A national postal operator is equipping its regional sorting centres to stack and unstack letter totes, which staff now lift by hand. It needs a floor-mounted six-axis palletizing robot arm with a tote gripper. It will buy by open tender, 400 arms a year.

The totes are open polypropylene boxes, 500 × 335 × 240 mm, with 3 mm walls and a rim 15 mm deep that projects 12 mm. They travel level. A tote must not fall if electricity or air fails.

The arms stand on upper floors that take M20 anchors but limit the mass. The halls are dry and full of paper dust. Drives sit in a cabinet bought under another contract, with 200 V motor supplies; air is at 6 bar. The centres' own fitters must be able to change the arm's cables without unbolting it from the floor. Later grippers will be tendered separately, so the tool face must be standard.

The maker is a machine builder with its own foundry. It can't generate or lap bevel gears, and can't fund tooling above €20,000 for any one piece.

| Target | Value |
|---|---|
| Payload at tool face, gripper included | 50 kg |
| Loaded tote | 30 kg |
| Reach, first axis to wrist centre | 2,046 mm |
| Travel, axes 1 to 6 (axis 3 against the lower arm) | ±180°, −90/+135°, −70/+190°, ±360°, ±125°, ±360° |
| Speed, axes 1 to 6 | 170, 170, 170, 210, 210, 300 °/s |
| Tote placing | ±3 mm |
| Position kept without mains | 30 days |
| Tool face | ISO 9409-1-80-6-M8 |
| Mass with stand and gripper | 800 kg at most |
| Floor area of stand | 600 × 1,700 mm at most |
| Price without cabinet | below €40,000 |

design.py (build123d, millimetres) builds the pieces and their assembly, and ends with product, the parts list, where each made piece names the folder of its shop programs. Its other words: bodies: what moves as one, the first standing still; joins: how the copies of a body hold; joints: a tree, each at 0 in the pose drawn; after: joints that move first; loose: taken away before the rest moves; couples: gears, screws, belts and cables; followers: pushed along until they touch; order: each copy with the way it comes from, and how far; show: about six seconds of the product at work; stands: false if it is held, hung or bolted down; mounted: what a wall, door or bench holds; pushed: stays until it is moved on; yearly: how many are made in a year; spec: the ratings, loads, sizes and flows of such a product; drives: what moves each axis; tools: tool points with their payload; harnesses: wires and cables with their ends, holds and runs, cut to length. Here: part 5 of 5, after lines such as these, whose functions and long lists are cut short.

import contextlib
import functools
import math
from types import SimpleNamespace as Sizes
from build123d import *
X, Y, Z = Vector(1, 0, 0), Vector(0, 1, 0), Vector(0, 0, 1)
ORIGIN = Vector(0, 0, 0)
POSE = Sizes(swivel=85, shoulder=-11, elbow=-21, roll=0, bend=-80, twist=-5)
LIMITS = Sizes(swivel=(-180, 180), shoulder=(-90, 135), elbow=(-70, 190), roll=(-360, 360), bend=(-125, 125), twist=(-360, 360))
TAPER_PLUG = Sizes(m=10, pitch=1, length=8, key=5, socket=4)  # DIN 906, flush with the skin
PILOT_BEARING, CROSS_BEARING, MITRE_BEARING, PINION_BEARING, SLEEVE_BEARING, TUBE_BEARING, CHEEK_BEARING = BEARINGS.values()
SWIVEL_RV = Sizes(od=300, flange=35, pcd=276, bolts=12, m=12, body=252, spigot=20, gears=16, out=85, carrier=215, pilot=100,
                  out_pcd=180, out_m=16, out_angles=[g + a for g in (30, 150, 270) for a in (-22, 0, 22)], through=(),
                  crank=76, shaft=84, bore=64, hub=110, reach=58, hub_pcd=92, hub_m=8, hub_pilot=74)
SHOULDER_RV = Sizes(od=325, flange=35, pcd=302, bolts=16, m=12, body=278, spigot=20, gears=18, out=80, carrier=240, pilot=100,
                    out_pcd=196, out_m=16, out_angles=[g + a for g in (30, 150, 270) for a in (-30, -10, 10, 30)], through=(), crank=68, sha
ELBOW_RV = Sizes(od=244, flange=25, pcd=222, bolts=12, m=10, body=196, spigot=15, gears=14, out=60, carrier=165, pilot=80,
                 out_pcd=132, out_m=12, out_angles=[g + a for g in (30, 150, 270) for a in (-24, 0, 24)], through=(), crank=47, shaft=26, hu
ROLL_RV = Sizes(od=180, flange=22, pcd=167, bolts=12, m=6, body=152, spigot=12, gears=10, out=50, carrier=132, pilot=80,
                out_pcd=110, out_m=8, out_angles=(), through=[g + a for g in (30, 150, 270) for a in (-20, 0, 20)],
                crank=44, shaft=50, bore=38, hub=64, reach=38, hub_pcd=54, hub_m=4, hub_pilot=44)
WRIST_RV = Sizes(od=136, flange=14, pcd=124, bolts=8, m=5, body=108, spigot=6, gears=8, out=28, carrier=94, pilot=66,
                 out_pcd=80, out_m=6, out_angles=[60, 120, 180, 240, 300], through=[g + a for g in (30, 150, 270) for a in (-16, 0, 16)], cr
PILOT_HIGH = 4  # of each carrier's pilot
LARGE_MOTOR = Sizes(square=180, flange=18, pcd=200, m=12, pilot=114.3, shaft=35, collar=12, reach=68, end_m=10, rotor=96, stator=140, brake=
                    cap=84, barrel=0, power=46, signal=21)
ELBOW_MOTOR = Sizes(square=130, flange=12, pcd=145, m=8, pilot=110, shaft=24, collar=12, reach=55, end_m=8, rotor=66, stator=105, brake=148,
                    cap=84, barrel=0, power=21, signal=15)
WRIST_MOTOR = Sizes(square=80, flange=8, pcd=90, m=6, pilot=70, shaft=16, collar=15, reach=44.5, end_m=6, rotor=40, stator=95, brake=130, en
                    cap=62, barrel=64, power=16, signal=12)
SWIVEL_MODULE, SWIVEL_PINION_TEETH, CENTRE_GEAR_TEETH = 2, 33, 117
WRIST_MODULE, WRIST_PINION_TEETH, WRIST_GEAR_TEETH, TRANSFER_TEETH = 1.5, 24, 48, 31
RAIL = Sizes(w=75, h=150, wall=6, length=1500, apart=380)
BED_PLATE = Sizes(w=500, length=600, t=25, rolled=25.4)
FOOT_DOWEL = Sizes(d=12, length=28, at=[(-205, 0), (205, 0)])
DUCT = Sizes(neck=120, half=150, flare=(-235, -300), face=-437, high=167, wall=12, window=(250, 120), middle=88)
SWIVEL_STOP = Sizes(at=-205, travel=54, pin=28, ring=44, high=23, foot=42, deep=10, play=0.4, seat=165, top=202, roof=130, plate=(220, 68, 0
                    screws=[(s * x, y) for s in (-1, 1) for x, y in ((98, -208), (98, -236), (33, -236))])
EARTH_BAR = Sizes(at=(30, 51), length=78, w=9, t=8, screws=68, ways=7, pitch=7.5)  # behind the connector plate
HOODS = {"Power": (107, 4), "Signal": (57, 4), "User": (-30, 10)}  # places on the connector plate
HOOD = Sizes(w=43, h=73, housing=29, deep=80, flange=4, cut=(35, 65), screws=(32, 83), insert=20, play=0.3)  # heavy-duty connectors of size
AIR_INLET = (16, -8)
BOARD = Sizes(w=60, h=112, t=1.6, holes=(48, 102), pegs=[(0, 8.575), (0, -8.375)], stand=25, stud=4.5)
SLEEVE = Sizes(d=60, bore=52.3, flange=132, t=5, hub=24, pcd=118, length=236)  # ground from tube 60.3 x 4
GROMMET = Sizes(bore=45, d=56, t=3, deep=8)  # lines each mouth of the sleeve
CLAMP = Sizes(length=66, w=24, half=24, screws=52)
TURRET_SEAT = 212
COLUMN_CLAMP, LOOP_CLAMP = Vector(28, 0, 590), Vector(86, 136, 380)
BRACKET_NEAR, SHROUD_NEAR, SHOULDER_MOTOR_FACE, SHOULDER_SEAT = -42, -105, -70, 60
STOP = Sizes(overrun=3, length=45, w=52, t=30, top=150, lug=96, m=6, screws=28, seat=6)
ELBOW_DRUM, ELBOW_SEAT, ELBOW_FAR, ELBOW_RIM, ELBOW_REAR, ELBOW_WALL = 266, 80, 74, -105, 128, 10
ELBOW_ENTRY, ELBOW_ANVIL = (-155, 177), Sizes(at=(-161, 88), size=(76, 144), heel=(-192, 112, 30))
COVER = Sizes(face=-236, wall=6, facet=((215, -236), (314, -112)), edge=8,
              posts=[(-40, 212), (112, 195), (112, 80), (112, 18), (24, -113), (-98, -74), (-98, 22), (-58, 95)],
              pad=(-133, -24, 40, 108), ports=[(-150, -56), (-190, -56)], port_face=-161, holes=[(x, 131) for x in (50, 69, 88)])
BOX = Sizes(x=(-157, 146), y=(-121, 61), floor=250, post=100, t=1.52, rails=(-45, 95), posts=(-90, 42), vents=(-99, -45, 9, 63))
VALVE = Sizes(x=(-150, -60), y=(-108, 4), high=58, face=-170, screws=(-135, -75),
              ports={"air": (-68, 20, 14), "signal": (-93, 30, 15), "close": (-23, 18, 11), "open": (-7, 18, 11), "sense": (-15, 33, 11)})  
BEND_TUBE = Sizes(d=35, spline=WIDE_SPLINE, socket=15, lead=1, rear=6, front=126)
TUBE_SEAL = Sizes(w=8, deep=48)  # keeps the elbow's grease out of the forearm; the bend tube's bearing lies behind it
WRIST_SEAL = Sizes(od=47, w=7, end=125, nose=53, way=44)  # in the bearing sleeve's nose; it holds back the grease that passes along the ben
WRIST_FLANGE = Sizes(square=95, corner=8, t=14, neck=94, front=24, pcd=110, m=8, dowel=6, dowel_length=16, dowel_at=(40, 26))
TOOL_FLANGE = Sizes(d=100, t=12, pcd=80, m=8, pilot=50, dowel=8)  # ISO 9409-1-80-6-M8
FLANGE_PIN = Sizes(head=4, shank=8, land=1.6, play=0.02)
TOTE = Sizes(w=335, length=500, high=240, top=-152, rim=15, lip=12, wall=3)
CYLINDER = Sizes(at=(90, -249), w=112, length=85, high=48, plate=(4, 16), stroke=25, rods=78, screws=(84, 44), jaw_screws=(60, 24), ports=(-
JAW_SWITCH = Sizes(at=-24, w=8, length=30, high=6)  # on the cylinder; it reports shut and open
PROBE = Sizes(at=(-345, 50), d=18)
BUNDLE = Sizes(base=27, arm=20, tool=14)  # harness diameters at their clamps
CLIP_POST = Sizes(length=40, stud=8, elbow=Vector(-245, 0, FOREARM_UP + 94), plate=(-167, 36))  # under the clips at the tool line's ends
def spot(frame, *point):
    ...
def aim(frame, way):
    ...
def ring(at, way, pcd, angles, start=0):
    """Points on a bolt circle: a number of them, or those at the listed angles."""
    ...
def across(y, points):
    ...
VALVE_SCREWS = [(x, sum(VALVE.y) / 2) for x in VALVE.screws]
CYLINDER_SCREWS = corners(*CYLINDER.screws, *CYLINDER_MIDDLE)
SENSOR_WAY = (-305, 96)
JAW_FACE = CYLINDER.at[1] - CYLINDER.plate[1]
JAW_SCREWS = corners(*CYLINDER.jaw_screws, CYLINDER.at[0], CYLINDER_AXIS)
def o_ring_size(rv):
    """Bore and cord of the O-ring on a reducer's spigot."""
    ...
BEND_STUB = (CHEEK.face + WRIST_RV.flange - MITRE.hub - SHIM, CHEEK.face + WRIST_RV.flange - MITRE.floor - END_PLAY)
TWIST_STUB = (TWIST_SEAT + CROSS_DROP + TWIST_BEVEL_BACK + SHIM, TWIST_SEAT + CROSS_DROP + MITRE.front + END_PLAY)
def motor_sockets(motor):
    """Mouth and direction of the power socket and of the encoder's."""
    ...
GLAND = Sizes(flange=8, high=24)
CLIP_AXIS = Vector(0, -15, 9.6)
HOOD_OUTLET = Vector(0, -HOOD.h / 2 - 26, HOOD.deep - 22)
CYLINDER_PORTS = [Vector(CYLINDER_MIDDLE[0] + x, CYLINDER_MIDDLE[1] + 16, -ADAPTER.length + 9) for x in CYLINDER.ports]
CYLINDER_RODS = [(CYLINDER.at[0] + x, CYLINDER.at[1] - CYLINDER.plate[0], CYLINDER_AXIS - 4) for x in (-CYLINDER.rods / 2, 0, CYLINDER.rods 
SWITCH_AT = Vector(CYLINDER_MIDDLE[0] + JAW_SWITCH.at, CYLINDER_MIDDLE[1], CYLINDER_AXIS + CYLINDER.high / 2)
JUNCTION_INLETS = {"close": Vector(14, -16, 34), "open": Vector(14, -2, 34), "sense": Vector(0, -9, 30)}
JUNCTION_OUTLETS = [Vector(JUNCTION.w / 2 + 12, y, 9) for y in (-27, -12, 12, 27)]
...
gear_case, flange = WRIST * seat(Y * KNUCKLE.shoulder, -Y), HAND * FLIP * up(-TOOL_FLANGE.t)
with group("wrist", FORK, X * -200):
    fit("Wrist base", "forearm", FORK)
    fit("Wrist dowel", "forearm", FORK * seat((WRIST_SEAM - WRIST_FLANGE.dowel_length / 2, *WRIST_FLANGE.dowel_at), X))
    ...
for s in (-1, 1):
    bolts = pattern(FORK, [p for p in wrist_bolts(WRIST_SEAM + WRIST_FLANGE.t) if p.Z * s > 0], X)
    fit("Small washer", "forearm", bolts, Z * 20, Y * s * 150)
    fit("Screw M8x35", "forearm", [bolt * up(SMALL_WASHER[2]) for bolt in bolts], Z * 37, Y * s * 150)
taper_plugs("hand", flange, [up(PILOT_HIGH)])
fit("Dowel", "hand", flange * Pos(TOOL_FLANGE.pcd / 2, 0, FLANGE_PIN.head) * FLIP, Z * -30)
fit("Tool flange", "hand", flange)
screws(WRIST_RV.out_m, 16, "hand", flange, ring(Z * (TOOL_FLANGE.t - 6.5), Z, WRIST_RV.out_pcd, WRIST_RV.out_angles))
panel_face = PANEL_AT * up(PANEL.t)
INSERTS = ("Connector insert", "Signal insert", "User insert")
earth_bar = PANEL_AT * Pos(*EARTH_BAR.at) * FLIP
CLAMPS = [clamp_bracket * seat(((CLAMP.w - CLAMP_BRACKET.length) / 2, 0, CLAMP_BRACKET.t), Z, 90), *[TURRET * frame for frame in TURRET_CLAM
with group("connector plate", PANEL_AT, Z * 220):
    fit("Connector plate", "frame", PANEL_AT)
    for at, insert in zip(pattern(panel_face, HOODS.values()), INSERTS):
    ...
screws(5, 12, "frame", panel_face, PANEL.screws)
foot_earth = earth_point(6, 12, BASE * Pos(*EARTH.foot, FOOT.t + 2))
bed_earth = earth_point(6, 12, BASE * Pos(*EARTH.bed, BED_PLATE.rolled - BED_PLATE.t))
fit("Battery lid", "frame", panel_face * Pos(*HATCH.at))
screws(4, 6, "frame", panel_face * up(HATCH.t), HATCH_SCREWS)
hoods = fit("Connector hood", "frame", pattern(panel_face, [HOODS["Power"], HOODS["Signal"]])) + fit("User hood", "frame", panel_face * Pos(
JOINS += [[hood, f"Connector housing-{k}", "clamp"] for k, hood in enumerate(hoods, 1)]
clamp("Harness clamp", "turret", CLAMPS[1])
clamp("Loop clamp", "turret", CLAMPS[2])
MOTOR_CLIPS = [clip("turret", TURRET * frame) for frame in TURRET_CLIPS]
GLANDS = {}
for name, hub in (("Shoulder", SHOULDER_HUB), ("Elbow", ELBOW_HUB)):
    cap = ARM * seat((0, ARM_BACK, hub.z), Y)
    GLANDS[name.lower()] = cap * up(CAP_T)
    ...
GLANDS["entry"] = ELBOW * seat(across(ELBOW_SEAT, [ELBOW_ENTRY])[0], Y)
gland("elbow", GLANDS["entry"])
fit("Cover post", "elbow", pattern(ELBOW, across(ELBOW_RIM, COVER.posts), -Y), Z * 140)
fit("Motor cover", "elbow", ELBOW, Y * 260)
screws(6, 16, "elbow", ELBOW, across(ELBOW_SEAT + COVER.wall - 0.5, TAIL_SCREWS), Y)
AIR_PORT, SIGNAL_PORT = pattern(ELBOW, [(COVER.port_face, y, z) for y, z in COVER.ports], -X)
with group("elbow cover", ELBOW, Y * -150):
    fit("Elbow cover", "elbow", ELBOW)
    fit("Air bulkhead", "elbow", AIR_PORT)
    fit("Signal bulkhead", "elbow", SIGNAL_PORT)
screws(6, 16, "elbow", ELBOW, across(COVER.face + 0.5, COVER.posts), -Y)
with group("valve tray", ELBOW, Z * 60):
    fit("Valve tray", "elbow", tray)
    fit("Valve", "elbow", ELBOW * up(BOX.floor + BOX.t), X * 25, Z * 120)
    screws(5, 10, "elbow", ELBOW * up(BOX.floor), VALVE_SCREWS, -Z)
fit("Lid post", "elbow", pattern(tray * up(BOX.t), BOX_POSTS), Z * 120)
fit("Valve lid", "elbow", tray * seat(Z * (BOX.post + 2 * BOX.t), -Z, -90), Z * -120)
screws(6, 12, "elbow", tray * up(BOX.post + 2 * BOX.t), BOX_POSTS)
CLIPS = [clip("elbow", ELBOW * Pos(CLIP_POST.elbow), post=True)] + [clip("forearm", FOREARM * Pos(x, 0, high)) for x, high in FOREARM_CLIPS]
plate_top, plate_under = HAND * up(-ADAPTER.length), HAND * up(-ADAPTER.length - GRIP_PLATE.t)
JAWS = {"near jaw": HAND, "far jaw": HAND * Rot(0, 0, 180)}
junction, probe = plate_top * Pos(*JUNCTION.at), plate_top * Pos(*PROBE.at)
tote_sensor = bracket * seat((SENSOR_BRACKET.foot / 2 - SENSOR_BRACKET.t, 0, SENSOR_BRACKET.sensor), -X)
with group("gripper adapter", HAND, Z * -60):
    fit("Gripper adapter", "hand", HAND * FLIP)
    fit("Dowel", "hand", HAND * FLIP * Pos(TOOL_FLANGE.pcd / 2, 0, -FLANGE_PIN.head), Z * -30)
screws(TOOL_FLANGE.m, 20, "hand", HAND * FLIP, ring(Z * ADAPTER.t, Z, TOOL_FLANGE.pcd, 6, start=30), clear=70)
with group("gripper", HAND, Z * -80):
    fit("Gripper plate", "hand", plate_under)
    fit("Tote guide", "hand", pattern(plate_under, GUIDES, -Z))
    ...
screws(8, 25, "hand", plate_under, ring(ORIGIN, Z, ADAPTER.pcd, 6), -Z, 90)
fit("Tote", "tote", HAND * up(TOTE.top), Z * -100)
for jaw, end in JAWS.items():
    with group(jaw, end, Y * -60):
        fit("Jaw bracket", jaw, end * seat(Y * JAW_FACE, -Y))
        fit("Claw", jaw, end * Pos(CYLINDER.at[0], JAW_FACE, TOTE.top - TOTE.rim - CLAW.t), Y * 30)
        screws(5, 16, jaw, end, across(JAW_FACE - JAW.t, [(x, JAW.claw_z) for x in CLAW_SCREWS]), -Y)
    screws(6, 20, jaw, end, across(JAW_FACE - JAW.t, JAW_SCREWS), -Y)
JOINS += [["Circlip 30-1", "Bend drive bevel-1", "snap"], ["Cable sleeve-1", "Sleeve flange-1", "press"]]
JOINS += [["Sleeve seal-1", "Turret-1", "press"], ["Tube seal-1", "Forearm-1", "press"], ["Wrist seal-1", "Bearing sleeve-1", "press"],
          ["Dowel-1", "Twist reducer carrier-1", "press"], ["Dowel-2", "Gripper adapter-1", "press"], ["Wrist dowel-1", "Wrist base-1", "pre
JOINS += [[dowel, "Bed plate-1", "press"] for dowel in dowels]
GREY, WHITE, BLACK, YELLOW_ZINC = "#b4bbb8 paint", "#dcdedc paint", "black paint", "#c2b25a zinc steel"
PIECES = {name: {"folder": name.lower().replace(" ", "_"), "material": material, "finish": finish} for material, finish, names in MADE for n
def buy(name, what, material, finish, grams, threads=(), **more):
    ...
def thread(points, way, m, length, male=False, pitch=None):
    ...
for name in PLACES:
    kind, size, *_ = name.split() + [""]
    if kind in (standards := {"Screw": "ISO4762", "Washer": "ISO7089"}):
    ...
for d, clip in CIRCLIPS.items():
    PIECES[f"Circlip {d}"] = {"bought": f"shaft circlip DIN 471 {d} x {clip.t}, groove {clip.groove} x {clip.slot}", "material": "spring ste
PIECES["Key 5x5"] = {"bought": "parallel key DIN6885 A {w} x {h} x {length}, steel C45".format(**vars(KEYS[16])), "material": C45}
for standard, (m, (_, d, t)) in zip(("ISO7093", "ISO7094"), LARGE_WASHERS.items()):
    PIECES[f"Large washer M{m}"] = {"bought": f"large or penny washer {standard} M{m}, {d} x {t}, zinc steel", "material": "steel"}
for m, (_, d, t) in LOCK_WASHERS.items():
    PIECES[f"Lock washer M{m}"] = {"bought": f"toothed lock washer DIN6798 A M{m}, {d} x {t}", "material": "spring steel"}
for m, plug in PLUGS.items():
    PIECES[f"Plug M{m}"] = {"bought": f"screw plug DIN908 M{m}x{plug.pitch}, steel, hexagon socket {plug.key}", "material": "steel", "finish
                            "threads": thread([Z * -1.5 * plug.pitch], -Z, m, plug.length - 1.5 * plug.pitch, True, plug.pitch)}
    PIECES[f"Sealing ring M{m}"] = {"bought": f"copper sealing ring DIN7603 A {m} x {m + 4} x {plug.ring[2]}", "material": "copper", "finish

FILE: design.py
PIECES |= {
    "Small washer": {"bought": "small washer ISO7092 M8, 15 x 1.6, 300 HV", "material": "steel"},
    "Taper plug": {"bought": "taper screw plug DIN906 M10x1, steel, hexagon socket 5", "material": "steel", "finish": "zinc steel",
                   "threads": thread([ORIGIN], -Z, TAPER_PLUG.m, TAPER_PLUG.length, True, TAPER_PLUG.pitch)},
    "Foot dowel": {"bought": f"ISO2338 {FOOT_DOWEL.d}x{FOOT_DOWEL.length}"},
    "Wrist dowel": {"bought": f"ISO2338 {WRIST_FLANGE.dowel}x{WRIST_FLANGE.dowel_length}"},
    "Dowel": {"bought": f"diamond locating pin, hardened steel, shank {TOOL_FLANGE.dowel} m6 x {FLANGE_PIN.shank}, head {TOOL_FLANGE.dowel} f7 x {FLANGE_PIN.head}", "material": "steel", "finish": "steel"},
    "Tube seal": {"bought": f"rotary shaft seal {BEND_TUBE.d} x {TUBE_BEARING.od} x {TUBE_SEAL.w}, type A, nbr", "material": "rubber NBR", "finish": "black rubber"},
    "Wrist seal": {"bought": f"rotary shaft seal {BEND_TUBE.d} x {WRIST_SEAL.od} x {WRIST_SEAL.w}, type A, nbr", "material": "rubber NBR", "finish": "black rubber"},
    "Sleeve seal": {"bought": "rotary shaft seal 60 x 80 x 8, type A, nbr", "material": "rubber NBR", "finish": "black rubber"},
}

RATIO = Sizes(swivel=35, shoulder=129, elbow=129, roll=40, wrist=41)  # of the reducers, with the case held
INPUT_THREADS = {name: thread(ring(Z * -rv.reach, Z, rv.hub_pcd, 6), Z, rv.hub_m, 2 * rv.hub_m) for name, rv in (("Swivel", SWIVEL_RV), ("Roll", ROLL_RV))}
INPUT_THREADS |= {"Bend": thread([Z * BEND_STUB[1]], -Z, 5, 12), "Twist": thread([Z * TWIST_STUB[1]], Z, 5, 12)}
for name, rv, what, grams in (
    ("Swivel", SWIVEL_RV, f"hollow cycloidal reducer {RATIO.swivel}:1, 1960 N m, with main bearings", (15400, 26700, 3100)),
    ("Shoulder", SHOULDER_RV, f"cycloidal reducer {RATIO.shoulder}:1, 3100 N m, with main bearings", (15000, 28000, 1200)),
    ("Elbow", ELBOW_RV, f"cycloidal reducer {RATIO.elbow}:1, 1200 N m, with main bearings", (6600, 10200, 580)),
    ("Roll", ROLL_RV, f"hollow cycloidal reducer {RATIO.roll}:1, 420 N m, with roller main bearings for a tilting moment of 2000 N m", (2950, 6000, 690)),
    ("Wrist", WRIST_RV, f"cycloidal reducer {RATIO.wrist}:1, 245 N m, with main bearings", (1100, 2200, 90)),
):
    buy(f"{name} reducer case", what, "steel", GREY, grams[0])
    face = thread(ring(Z * rv.out, Z, rv.out_pcd, rv.out_angles), -Z, rv.out_m, 2 * rv.out_m)
    buy(f"{name} reducer carrier", what, "steel", "steel", grams[1], face)
    if rv is WRIST_RV:
        buy("Twist reducer carrier", what, "steel", "steel", grams[1], face + thread([Z * (rv.out + PILOT_HIGH)], -Z, TAPER_PLUG.m, 10, pitch=TAPER_PLUG.pitch))
    buy(f"{name} reducer seal", what, "rubber NBR", "black rubber", rv.carrier // 5)
    for axis in ("Bend", "Twist") if rv is WRIST_RV else (name,):
        buy(f"{axis} reducer input", what, "steel", "steel", grams[2], INPUT_THREADS.get(axis))
    PIECES[f"{name} O-ring"] = {"bought": "ORING {}x{}".format(*o_ring_size(rv))}
for name, size, rating, brake, grams in (
    ("Large", LARGE_MOTOR, "4 kW, 25.5 N m, 71 N m peak, 3700 rpm, 30 A", 43, (12800, 4400, 600, 5200)),
    ("Elbow", ELBOW_MOTOR, "1.8 kW, 11.5 N m, 29 N m peak, 3700 rpm, 14 A", 19.6, (6000, 2200, 500, 2300)),
    ("Wrist", WRIST_MOTOR, "1 kW, 3.18 N m, 9.5 N m peak, 4500 rpm, 5.7 A", 3.2, (2500, 650, 250, 900)),
):
    what = f"AC servo motor 200 V {rating}, with 24 V brake of {brake} N m and absolute encoder"
    for part, weight in zip(("stator", "brake", "encoder"), grams):
        buy(f"{name} motor {part}", what, "steel", BLACK, weight)
    buy(f"{name} motor rotor", what, "steel", "steel", grams[3], thread([Z * -size.reach], Z, size.end_m, 2.4 * size.end_m))
for name, m, length, stud, grams in (("Board post", 3, BOARD.stand, BOARD.stud, 5), ("Cover post", 6, ELBOW_RIM - COVER.face - COVER.wall, 10, 83),
                                     ("Lid post", 6, BOX.post, 10, 66), ("Clip post", 5, CLIP_POST.length, CLIP_POST.stud, 19)):
    buy(name, f"hexagon standoff M{m} x {length}, male-female", "steel", "zinc steel", grams, thread([ORIGIN], -Z, m, stud, True) + thread([Z * length], -Z, m, 2.5 * m))
buy("Shim", "shim ring for a 12 mm shaft, 1 thick", "steel", "steel", 0.6)
buy("Large shim", "shim ring for a 30 mm shaft, 1 thick", "steel", "steel", 2)
buy("Stop pad", f"polyurethane buffer {STOP.w} x {STOP.length} x {STOP.t}, 95 Shore A, with a cast-in steel foot", "polyurethane", "black plastic", 160)
buy("Stop ring", f"polyurethane sleeve {SWIVEL_STOP.pin} x {SWIVEL_STOP.ring} x {SWIVEL_STOP.high}, 95 Shore A", "polyurethane", "black plastic", 25)
buy("Harness gland", f"flanged split harness gland for {BUNDLE.arm} mm, with strain relief", "PA6", "black plastic", 35)
buy("Harness clamp", f"split block cable clamp for {BUNDLE.base} mm", "PP", "black plastic", 50)
buy("Loop clamp", f"split block cable clamp for {BUNDLE.arm} mm", "PP", "black plastic", 55)
buy("Harness grommet", f"ribbed rubber pipe-end grommet {SLEEVE.bore} x {GROMMET.bore}", "rubber NBR", "black rubber", 9)
buy("P-clip", f"cushioned P-clip for {BUNDLE.tool} mm cable", "steel", "zinc steel", 8)
buy("Connector housing", "heavy-duty panel connector housing, size 10B", "aluminium", "aluminium", 110)
buy("Connector insert", "heavy-duty connector frame 10B with earth contact and three modules, each 3 x 40 A and 4 x 10 A, 400 V", "PC", "grey plastic", 110)
buy("Signal insert", "heavy-duty connector insert 10B, 42 x 10 A, 250 V", "PC", "grey plastic", 70)
buy("User insert", "heavy-duty connector insert 10B, 18 x 16 A, 500 V", "PC", "grey plastic", 70)
buy("Earth bar", f"brass earth bar, {EARTH_BAR.ways} ways for 10 mm2", "brass", "brass", 45)
buy("Connector hood", "heavy-duty plug with side-entry hood 10B and a locking clip at each end", "aluminium", "aluminium", 210)
buy("User hood", "heavy-duty plug with side-entry plastic hood 10B and a locking clip at each end", "PA6", "black plastic", 120)
buy("Air bulkhead", "push-in bulkhead union for 8 mm hose, M16x1", "brass", "nickel", 40, thread([ORIGIN], -Z, 16, 20, True, 1))
buy("Signal bulkhead", "M12 panel feed-through, 12 pins, M16x1.5", "brass", "nickel", 30, thread([ORIGIN], -Z, 16, 14, True, 1.5))
buy("Valve", "bistable 5/2 solenoid valve 24 V 1.5 W on a sub-base with a pressure switch, which passes the sensor lines through", "aluminium", "aluminium", 750,
    thread([(*p, 0) for p in VALVE_SCREWS], Z, 5, 10))
buy("Cylinder body", "guided air cylinder 32 x 25, 6 bar, with spring-applied end lock at the retracted end", "aluminium", "aluminium", 1100,
    thread([(*p, SWITCH_AT.Z) for p in CYLINDER_SCREWS], -Z, 8, 16) + thread([SWITCH_AT], -Z, 3, 6))
buy("Cylinder slide", PIECES["Cylinder body"]["bought"], "steel", "steel", 760, thread(across(JAW_FACE, JAW_SCREWS), Y, 6, 10))
buy("Junction block", "distributor block for two air lines and four sensors", "aluminium", "black plastic", 220)
buy("Stack sensor", "ultrasonic sensor M18x1, 24 V 30 mA", "brass", "nickel", 60, thread([ORIGIN], -Z, PROBE.d, 40, True, 1))
buy("Tote sensor", "photoelectric sensor 24 V 30 mA", "PBT", "black plastic", 25)
buy("Jaw switch", "two-point magnetic cylinder sensor 24 V 15 mA", "PA6", "black plastic", 10)
buy("Tote", "stacking tote 500 x 335 x 240", "PP", "#d2b422 plastic", 1900, prop=True)

# ================================================================ wiring
# The cabinet is left out: it takes 3 x 200 V, 5 kVA, and holds the six drives and the two-channel stop circuit that drops drives and brakes.
# Rail                    source            reaches                                  through
# 200 V PWM, 30 A each    drives 1, 2       swivel and shoulder motors               power connector's 40 A contacts, 10 mm2 single cores, M40
# 200 V PWM, 14 A         drive 3           elbow motor                              power connector's 40 A contacts, 2.5 mm2, M17
# 200 V PWM, 5.7 A each   drives 4 to 6     roll, bend and twist motors              power connector's 10 A contacts, 0.75 mm2, M12 power
# earth                   cabinet           connector plate, six motors              power connector's earth contact, earth bar
# 24 V, 0.4 to 1 A each   brake relays      six brakes                               signal connector, a 0.5 mm2 pair to each motor's plug
# 5 V, 0.2 A each         drives            six encoders, with their data pairs      signal connector, 4x0.25 with its screen on a contact at each end
# 3.6 V, 35 uA each       battery board     the encoders' turn counters              six pairs of AWG26
# 24 V, 0.3 A             I/O board         two valve coils, five sensors            user connector, AWG26 single cores, M12
# air, 6 bar              the shop's main   valve, then both cylinders               8 mm hose, then 6 mm and 4 mm
AXES = [name.upper() for name in MOTORS]
MOTOR_LINES = [  # size, cores in mm2, motor amps, brake amps, power plug, encoder plug
    *[(LARGE_MOTOR, 10, 30, 1, "M40 6", "M17 8")] * 2, (ELBOW_MOTOR, 2.5, 14, 0.7, "M17 6", "M12 8"), *[(WRIST_MOTOR, 0.75, 5.7, 0.4, "M12 power 6", "M8 8")] * 3]
CONTACT_AMPS = (40, 10, 16)  # of the three inserts
MOTOR_PINS = {"M40 6": "U V W PE + -", "M17 6": "1 2 3 PE 4 5", "M12 power 6": "1 2 3 PE 4 5"}  # of the phases, earth and the brake
SUPPLY, SENSES = [("+24V", 0.3), ("IO_0V", 0.3)], [(net, 0.02) for net in ("STACK", "TOTE", "NEAR_SHUT", "NEAR_OPEN", "FAR_SHUT", "FAR_OPEN")]
TOOL_NETS = SUPPLY + SENSES + [("AIR_ON", 0.02), ("CLOSE", 0.07), ("OPEN", 0.07)]
SENSOR_PINS = {  # IEC 61076-2: pin and colour of plus, minus and the signals
    "M8 3": {1: "brown", 3: "blue", 4: "black"},
    "M8 4": {1: "brown", 3: "blue", 4: "black", 2: "white"},
    "M8 8": {2: "brown", 7: "blue", 1: "white", 3: "green", 4: "yellow", 5: "grey", 6: "pink", 8: "red"},
    "M12 12": dict(enumerate("brown blue white green pink yellow black grey red violet grey-pink".split(), 1)),
}


def via(frame, *points):
    return [xyz(spot(frame, Vector(p))) for p in points]


def end_on(copy, by, frame, at, out, **more):
    return {"on": copy, "by": by, "at": via(frame, at)[0], "out": xyz(aim(frame, out)), **more}


def hold(frame, at, along, **by):
    return {**by, "at": via(frame, at)[0], "along": xyz(aim(frame, Vector(along).normalized()))}


def hose(d, start, stop, colour=None):
    colour, bore = colour or ("blue" if d == 8 else "black"), {8: 5, 6: 4, 4: 2.5}[d]
    return {"kind": f"{colour} PU hose {d}x{bore}", "d": d, "from": start, "to": stop}


def control_cable(plug, nets, d, start, stop):
    return {"kind": f"{plug.split()[1]}x0.14 robot cable", "d": d, "from": start, "to": stop,
            "cores": [[net, str(pin), str(pin), colour, amps] for (net, amps), (pin, colour) in zip(nets, SENSOR_PINS[plug].items())]}


def clipped(copy, frame):
    return hold(frame, CLIP_AXIS, X, by=copy)


def covered(*way, cover="sleeve"):
    return {"via": list(way), "cover": cover}


def line(name, cable, start, stop, length, points, **more):
    return {"name": name, "ends": {"a": start, "b": stop}, "runs": [["a", length, *points, "b"]], "cables": [cable], **more}


def to_floor(x, d):
    """The end of a cable or hose that leaves the connector plate and goes on over the floor."""
    return {"by": "open", "at": via(panel_face, (x, -DUCT.middle - BED_PLATE.t - RAIL.h + d / 2 + 12, 300))[0], "out": xyz(aim(panel_face, -Z))}


def valve_port(name, by):
    y, z, _ = VALVE.ports[name]
    return end_on("Valve-1", by, ELBOW, (VALVE.face, y, BOX.floor + BOX.t + z), -X)


# The base end goes down through the sleeve as crimped contacts, which then click into their inserts
arm_ends = {name: end_on(f"Connector housing-{k + 1}", "heavy-duty", panel_face, (*at, -HOOD.insert), -Z, drawn=f"{INSERTS[k]}-1", amps=CONTACT_AMPS[k], keyed="coding pins", fitted_in_place=True)
            for k, (name, at) in enumerate(HOODS.items())}
arm_ends |= {
    "battery": {"board": "Battery board-1", "ref": "J1"},
    "earth": end_on("Earth bar-1", "ferrule", earth_bar, Z * EARTH_BAR.t, Z, row=xyz(aim(earth_bar, X)), pitch=EARTH_BAR.pitch),
    "air in": end_on("Air bulkhead-1", "fitting", panel_face, (*AIR_INLET, -20), -Z),
    "air out": end_on("Air bulkhead-2", "fitting", AIR_PORT, Z * -20, -Z),
    "tool": end_on("Signal bulkhead-1", "M12 12", SIGNAL_PORT, Z * -14, -Z, keyed="its gender"),
}
arm_cables, arm_wires = [hose(8, "air in", "air out")], [["PE", "Power.PE", f"earth.{EARTH_BAR.ways}", "10 mm2 green-yellow flex"]]
arm_wires += [[net, f"User.{pin}", f"tool.{pin}", f"AWG26 {colour} flex", amps] for (net, amps), (pin, colour) in zip(TOOL_NETS, SENSOR_PINS["M12 12"].items())]
for k, ((axis, frame), (size, mm2, amps, brake_amps, *plugs)) in enumerate(zip(MOTORS.items(), MOTOR_LINES)):
    kind, number = ("Large", k + 1) if size is LARGE_MOTOR else ("Elbow", 1) if size is ELBOW_MOTOR else ("Wrist", k - 2)
    for socket, plug, (at, out) in zip(("motor", "encoder"), plugs, motor_sockets(size)):
        copy = f"{kind} motor {'brake' if at.Z < size.brake else 'encoder'}-{number}"
        arm_ends[f"{axis} {socket}"] = end_on(copy, plug, frame, at, out, keyed="numbered sleeve and the branch's length")
    phase = [f"Power.{'ABC'[k % 3]}{n + 3 * (k // 3)}" for n in (1, 2, 3)]  # each module feeds a main axis on contacts 1 to 3 and a wrist axis on 4 to 6
    signal = [str(7 * k + n) for n in range(1, 8)]
    power = [*[(net, start, colour, mm2, amps) for net, start, colour in zip("UVW", phase, ("red", "white", "black"))], ("PE", f"earth.{k + 1}", "green-yellow", mm2, 0),
             ("BRAKE+", f"Signal.{signal[5]}", "brown", 0.5, brake_amps), ("BRAKE-", f"Signal.{signal[6]}", "blue", 0.5, brake_amps)]
    data = [("5V", "red", 0.2), ("5V_RETURN", "black", 0.2), ("DATA+", "blue", 0.02), ("DATA-", "white", 0.02), ("SCREEN", "screen", 0)]
    arm_wires += [[net if net == "PE" else f"{AXES[k]}_{net}", start, f"{axis} motor.{pin}", f"{core} mm2 {colour} PTFE flex 600 V", load]
                  for pin, (net, start, colour, core, load) in zip(MOTOR_PINS[plugs[0]].split(), power)]
    arm_cables.append({"kind": "4x0.25 screened robot cable", "d": 5, "from": "Signal", "to": f"{axis} encoder",
                       "cores": [[f"{AXES[k]}_{net}", signal[n], str(n + 1), *rest] for n, (net, *rest) in enumerate(data)]})
    arm_wires += [[f"{AXES[k]}_BAT", f"battery.{2 * k + 1}", f"{axis} encoder.6", "AWG26 red flex", 0.001], ["0V", f"battery.{2 * k + 2}", f"{axis} encoder.7", "AWG26 black flex", 0.001]]
arm_ends["roll encoder"]["exit"] = xyz(aim(ELBOW, Z))

ARM_HARNESS = {
    "name": "Arm", "after": "Tool flange-1", "ends": arm_ends, "cables": arm_cables, "wires": arm_wires,
    "holds": {
        **{f"{name} clamp": hold(frame, Z * CLAMP.half, Y, by=copy) for name, frame, copy in zip(("base", "column", "loop"), CLAMPS, ("Harness clamp-1", "Harness clamp-2", "Loop clamp-1"))},
        **{f"{name} gland": hold(frame, Z * (GLAND.high / 2), Z, by=f"Harness gland-{k}") for k, (name, frame) in enumerate(GLANDS.items(), 1)},
        **{f"{name} clip": clipped(*at) for name, at in zip(("rear", "near"), MOTOR_CLIPS)},
        "column": hold(TURRET, COLUMN_CLAMP + Vector(CLAMP.half, 0, 30), Z),
        "turret fork": hold(TURRET, (50, -250, 443), (-1, -0.2, 0)),
        "elbow fork": hold(ELBOW, (-45, -70, 175), (1, -1, 0)),
        "tail fork": hold(ELBOW, (165, -145, 135), X),
        "cover fork": hold(ELBOW, (-66, -205, 10), (-0.3, 0, -1)),
    },
    "runs": [
        *[covered(end, length, *via(PANEL_AT, (x, y, -95)), "base clamp") for end, length, x, y in (
            ("Power", 245, 105, 30), ("Signal", 228, 52, 42), ("User", 225, -32, 48), ("battery", 195, -55, -35), ("earth", 205, 22, 40))],
        ["air in", 221, *via(PANEL_AT, (-35, 5, -105)), "base clamp"],
        # bare of any cover, so that each core and cable twists by itself over the half metre along the swivel's axis
        ["base clamp", 750, *via(BASE, (8, -130, 40), (0, -35, 42), (0, -4, 110), (0, -4, 220), (0, 0, 330)), "column clamp", 30, "column"],
        covered("column", 230, *via(TURRET, (100, 5, 660), (165, -15, 610)), "swivel motor"),
        covered("column", 60, "swivel encoder"),
        covered("column", 330, *via(TURRET, (100, 10, 655), (150, 40, 560), (155, 45, 475)), "rear clip", 300, *via(TURRET, (178, -100, 450), (172, -225, 448)), "near clip", 50, "turret fork"),
        covered("turret fork", 160, *via(TURRET, (-25, -250, 432)), "shoulder motor"),
        covered("turret fork", 160, *via(TURRET, (5, -275, 490)), "shoulder encoder"),
        covered("column", 470, *via(TURRET, (85, 20, 672), (120, 45, 610), (118, 48, 450), (112, 75, 388)), "loop clamp",
                680, *via(TURRET, (110, 320, 380), (-18, 460, 460)), "shoulder gland",
                1005, *via(ARM, (-8, 205, 60), (-33, 207, 200), (-33, 207, 680), (-8, 205, 810)), "elbow gland",
                620, *via(ELBOW, (-78, 380, 88), (ELBOW_ENTRY[0], 270, ELBOW_ENTRY[1])), "entry gland",
                215, *via(ELBOW, (-125, 0, 175)), "elbow fork"),
        covered("elbow fork", 135, *via(ELBOW, (-8, -130, 172)), "elbow motor"),
        covered("elbow fork", 205, *via(ELBOW, (-14, -180, 160)), "elbow encoder"),
        covered("elbow fork", 285, *via(ELBOW, (-32, -175, 160), (-40, -205, 75)), "cover fork"),
        ["cover fork", 90, "tool"],
        ["cover fork", 135, *via(ELBOW, (-88, -172, -40)), "air out"],
        covered("elbow fork", 245, *via(ELBOW, (50, -130, 160)), "tail fork", cover="braid"),
        covered("tail fork", 120, *via(ELBOW, (225, -175, 115)), "roll motor"),
        covered("tail fork", 175, *via(ELBOW, (240, -135, 172)), "roll encoder"),
        *[run for axis, z, length in (("bend", 155, 145), ("twist", 66, 170)) for run in (
            covered("tail fork", length, *via(ELBOW, (235, -115, z)), f"{axis} motor"), covered("tail fork", length + 45, *via(ELBOW, (255, -120, z)), f"{axis} encoder"))],
    ],
}
TOOL_ENDS = dict(zip(JUNCTION_INLETS, ("fitting", "fitting", "M8 8")))
TOOL_LINE = {
    "name": "Tool line",
    "ends": {f"valve {name}": valve_port(name, by) for name, by in TOOL_ENDS.items()}
    | {name: end_on("Junction block-1", by, junction, JUNCTION_INLETS[name], Z, exit=xyz(aim(junction, X))) for name, by in TOOL_ENDS.items()},
    "holds": {name: clipped(*at) for name, at in zip(("start", "clip 1", "clip 2", "clip 3", "stop"), CLIPS)},
    "runs": [*[run for name, (first, last) in zip(JUNCTION_INLETS, [(82, 85), (82, 85), (68, 95)]) for run in ([f"valve {name}", first, "start"], ["stop", last, name])],
             # the slack for the roll hangs on the far side, and that for the wrist lies on the gripper plate
             covered("start", 640, *via(ELBOW, (-300, 40, 238), (-305, 170, 255), (-375, 240, 262), (-445, 170, 230), (-455, 40, 192)), "clip 1", 196, "clip 2", 122, "clip 3",
                     1150, *via(ELBOW, (-1025, -15, 175), (-1150, -15, 165), (-1215, -15, 80)),
                     *via(plate_top, (-200, 20, 90), (-190, 130, 22), (-90, 205, 30), (30, 190, 12), (45, 95, 12), (-60, 55, 22)), "stop", cover="spiral")],
    "cables": [hose(6, "valve close", "close"), hose(6, "valve open", "open"), control_cable("M8 8", SUPPLY + SENSES, 4.9, "valve sense", "sense")],
}
CYLINDER_HOSES = [  # outlet of the junction block, cylinder, port, length, way over the plate
    (0, 1, 0, 395, [(-120, -40), (40, -110)]), (1, 1, 1, 435, [(-110, -18), (60, -85)]), (2, 2, 0, 250, [(-120, 70)]), (3, 2, 1, 215, [(-135, 85)])]
SWITCH_LEADS = [(380, [(-205, -78), (-100, -90), (0, -118), (62, -160, 14)]), (260, [(-205, 145), (-100, 135), (-68, 165, 14)])]  # length, way over the plate

HARNESSES = [
    ARM_HARNESS, TOOL_LINE,
    {"name": "Bed earth", "runs": [["foot", 140, *via(BASE, (-8, 238, 38)), "bed"]], "wires": [["PE", "foot.1", "bed.1", "6 mm2 green-yellow flex"]],
     "ends": {"foot": end_on(*foot_earth, X), "bed": end_on(*bed_earth, -X)}},
    line("Air supply", hose(8, "a", "b", "black"), end_on("Air bulkhead-1", "fitting", panel_face, (*AIR_INLET, 18), Z), to_floor(AIR_INLET[0], 8), 455,
         via(panel_face, *[(AIR_INLET[0], *p) for p in ((-50, 62), (-190, 55), (-248, 115))])),
    line("Valve air", hose(8, "a", "b"), end_on("Air bulkhead-2", "fitting", AIR_PORT, Z * 18, Z), valve_port("air", "fitting"), 675,
         via(ELBOW, (-330, -150, -25), (-425, -135, 70), (-370, -105, 170), (-260, -75, 250))),
    line("Valve cable", control_cable("M12 12", TOOL_NETS, 5.8, "a", "b"), end_on("Signal bulkhead-1", "M12 12", SIGNAL_PORT, Z * 12, Z), valve_port("signal", "M12 12"), 740,
         via(ELBOW, (-350, -190, -85), (-435, -175, 0), (-395, -150, 150), (-300, -105, 262))),
    *[line(f"Jaw hose {k + 1}", hose(4, "a", "b"), end_on("Junction block-1", "fitting", junction, JUNCTION_OUTLETS[k], X),
           end_on(f"Cylinder body-{n}", "fitting", list(JAWS.values())[n - 1], CYLINDER_PORTS[port], Y), length, via(plate_top * up(9), *way))
      for k, n, port, length, way in CYLINDER_HOSES],
    line("Stack sensor lead", control_cable("M8 3", SUPPLY + SENSES[:1], 5, "a", "b"), end_on("Junction block-1", "M8 3", junction, *JUNCTION_SOCKETS[0], keyed="numbered sleeve"),
         end_on("Stack sensor-1", "M8 3", probe, Z * 14, Z, keyed="its gender"), 185, via(probe, (30, 0, 125))),
    line("Tote sensor lead", control_cable("M8 3", SUPPLY + SENSES[1:2], 4, "a", "b"), end_on("Junction block-1", "M8 3", junction, *JUNCTION_SOCKETS[1], keyed="numbered sleeve"),
         end_on("Tote sensor-1", "lead", tote_sensor, (8, 22, 6), Y), 235, via(plate_top, (-292, 135, 30), (*SENSOR_WAY, 20), (*SENSOR_WAY, -25), (-255, 108, -55))),
    *[line(f"Jaw switch lead {k}", control_cable("M8 4", SUPPLY + SENSES[2 * k:], 3.6, "a", "b"), end_on("Junction block-1", "M8 4", junction, *JUNCTION_SOCKETS[k + 1], keyed="numbered sleeve"),
           end_on(f"Jaw switch-{k}", "lead", end, SWITCH_AT + Vector(0, 10, JAW_SWITCH.high), Z), length, via(plate_top * up(9), *way))
      for k, (end, (length, way)) in enumerate(zip(JAWS.values(), SWITCH_LEADS), 1)],
    *[line(f"{name} cable to the cabinet", {"kind": f"ready-made {name.lower()} cable", "d": d, "from": "a", "to": "b", "amps": amps},
           end_on(f"Connector housing-{k + 1}", "heavy-duty", panel_face * Pos(*at), HOOD_OUTLET, -Y, drawn=hoods[k], amps=CONTACT_AMPS[k], keyed="coding pins"),
           to_floor(at[0], d), 400, via(panel_face, *[(at[0], *p) for p in ((-165, 50), (-228, 76), (-245, 145))]))
      for k, ((name, at), d, amps) in enumerate(zip(HOODS.items(), (24, 18, 12), (30, 1.2, 0.3)))],
]

# ================================================================ joints and gearing
def hinge(name, on, frame, moves=None, way=Z):
    joint = {"name": name, "type": "hinge", "on": on, "moves": moves or name, "at": xyz(frame.position), "axis": xyz(aim(frame, way))}
    return joint | ({"range": [limit - vars(POSE)[name] for limit in vars(LIMITS)[name]]} if moves else {})


def couple(follows, drive, ratio, follower, driver, **more):
    return {"follows": follows, "drive": drive, "ratio": ratio, "between": [follower, driver], **more}


def drive(joint, size, number, rated, peak, speed, **more):
    return {"joint": joint, "by": [f"{size} motor stator-{number}", f"{size} motor rotor-{number}"], "rated": rated, "peak": peak, "speed": speed, "brake": True, **more}


SPUR = -WRIST_GEAR_TEETH / WRIST_PINION_TEETH
SET_DOWN, TOTE_CLEAR = {"shoulder": 58, "elbow": 16, "bend": 42, "tote": 0}, 100

product = {
    "name": "Six-axis palletizing robot, 50 kg, with tote gripper",
    "yearly": 400,
    "pieces": PIECES,
    "bodies": BODIES,
    "joins": JOINS,
    "joints": [
        hinge("swivel", "frame", TURRET * up(TURRET_SEAT), "turret"),
        hinge("shoulder", "turret", ARM * Pos(Y * SHOULDER_SEAT), "lower arm", -Y),
        hinge("elbow", "lower arm", elbow_seat, "elbow"),
        hinge("roll", "elbow", FOREARM, "forearm", X),
        hinge("bend", "forearm", FORK, "wrist", Y),
        hinge("twist", "wrist", flange, "hand"),
        hinge("swivel input", "turret", TURRET * centre_gear),
        hinge("swivel rotor", "turret", MOTORS["swivel"]),
        hinge("shoulder rotor", "turret", MOTORS["shoulder"]),
        *[hinge(f"{axis} rotor", "elbow", MOTORS[axis]) for axis in ("elbow", "roll", "bend", "twist")],
        hinge("roll input", "elbow", ELBOW * roll_gear),
        hinge("bend shaft", "forearm", FORK * drivers),
        hinge("bend input", "wrist", bend_bevel),
        hinge("twist shaft", "forearm", FORK * drivers),
        hinge("upper cross shaft", "forearm", upper_cross),
        hinge("idler", "wrist", idler),
        hinge("lower cross shaft", "wrist", lower_cross),
        hinge("twist input", "wrist", twist_bevel),
        *[{"name": jaw, "type": "slide", "on": "hand", "moves": jaw, "at": xyz(spot(end, CYLINDER_RODS[1])), "axis": xyz(aim(end, -Y)), "range": [0, CYLINDER.stroke]}
          for jaw, end in JAWS.items()],
        {"name": "stop pin", "type": "slide", "on": "frame", "moves": "stop pin", "at": xyz(stop_pin.position), "axis": xyz(aim(BASE, X)), "range": [-SWIVEL_STOP.travel, SWIVEL_STOP.travel]},
        {"name": "tote", "type": "slide", "on": "hand", "moves": "tote", "at": xyz(spot(HAND, Z * TOTE.top)), "axis": xyz(aim(HAND, -Z)), "range": [0, TOTE_CLEAR], "loose": True,
         "after": dict.fromkeys(JAWS, CYLINDER.stroke)},
    ],
    "followers": [{"joint": "stop pin", "between": ["Stop ring-1", "Turret-1"], "pushed": True}],
    "couples": [  # the bend train also turns with the roll, and the twist train with roll and bend; each couple names its main driver only
        couple("swivel input", "swivel", -RATIO.swivel, "Swivel reducer input-1", "Swivel reducer carrier-1", unit=True),
        couple("swivel rotor", "swivel input", -CENTRE_GEAR_TEETH / SWIVEL_PINION_TEETH, "Swivel pinion-1", "Centre gear-1"),
        couple("shoulder rotor", "shoulder", RATIO.shoulder, "Shoulder reducer input-1", "Shoulder reducer carrier-1", unit=True),
        couple("elbow rotor", "elbow", RATIO.elbow, "Elbow reducer input-1", "Elbow reducer carrier-1", unit=True),
        couple("roll input", "roll", RATIO.roll, "Roll reducer input-1", "Roll reducer carrier-1", unit=True),
        couple("roll rotor", "roll input", SPUR, "Roll pinion-1", "Roll gear-1"),
        couple("bend input", "bend", -RATIO.wrist, "Bend reducer input-1", "Wrist reducer carrier-1", unit=True),
        couple("bend shaft", "bend input", (1 - RATIO.wrist) / RATIO.wrist, "Bend drive bevel-1", "Bend bevel-1"),
        couple("bend rotor", "bend shaft", SPUR, "Wrist pinion-1", "Bend gear-1"),
        couple("twist input", "twist", RATIO.wrist, "Twist reducer input-1", "Twist reducer carrier-1", unit=True),
        couple("lower cross shaft", "twist input", -1, "Cross shaft-2", "Twist bevel-1"),
        couple("idler", "lower cross shaft", -1, "Idler gear-1", "Transfer gear-2"),
        couple("upper cross shaft", "idler", -1, "Transfer gear-1", "Idler gear-1"),
        couple("twist shaft", "upper cross shaft", -1, "Twist drive bevel-1", "Cross shaft-1"),
        couple("twist rotor", "twist shaft", SPUR, "Wrist pinion-2", "Twist gear-1"),
    ],
    "drives": [  # the motor's torque x the ratio x 0.8, less 3% for each mesh in the wrist, or the reducer's rating if that is less
        drive("swivel", "Large", 1, 1960, 4900, 170),
        drive("shoulder", "Large", 2, 2630, 7300, 170),
        drive("elbow", "Elbow", 1, 1180, 2990, 170),
        drive("roll", "Wrist", 1, 203, 600, 210),
        drive("bend", "Wrist", 2, 197, 590, 210, **{"with": "roll"}),
        drive("twist", "Wrist", 3, 182, 540, 300, **{"with": "bend"}),  # and with the roll
        *[{"joint": jaw, "by": [f"Cylinder body-{k}", f"Cylinder slide-{k}"], "rated": 360, "peak": 480, "speed": 200} for k, jaw in enumerate(JAWS, 1)],
    ],
    "tools": [{"on": "Tool flange-1", "at": xyz(HAND.position), "payload_kg": 50}],
    "harnesses": HARNESSES,
    "order": STEPS[0],
    "show": [
        {"move": {"shoulder": -8, "elbow": 10, "bend": -18}, "seconds": 0.6},
        {"move": {"swivel": -185, "twist": 90}, "seconds": 1.5},
        {"move": SET_DOWN, "seconds": 1},
        {"move": dict.fromkeys(JAWS, CYLINDER.stroke), "seconds": 0.3},
        {"move": {"shoulder": 53.5, "elbow": 15.5, "bend": 38, "tote": TOTE_CLEAR}, "seconds": 0.4},
        {"move": SET_DOWN, "seconds": 0.4},
        {"move": dict.fromkeys(JAWS, 0), "seconds": 0.3},
        {"move": {"swivel": -120, "shoulder": 10, "elbow": 25, "roll": 35, "bend": 10, "twist": 45}, "seconds": 1.1},
        {"move": dict.fromkeys(vars(POSE), 0), "seconds": 1.2},
    ],
    "stands": False,
    "mounted": lugs,  # the four floor anchors belong to the building
    "spec": {
        "grams": 550_000 + 140_000 + 17_000,
        "volts": 200,
        "mates": [["Tool flange-1", "PCD 80"]],
        "flows": [{"of": "air", "bar": 6, "in": via(panel_face, (*AIR_INLET, 15))[0], "out": via(AIR_PORT, Z * 15)[0], "bore": 5}],  # as far as the valve's hose
    },
}
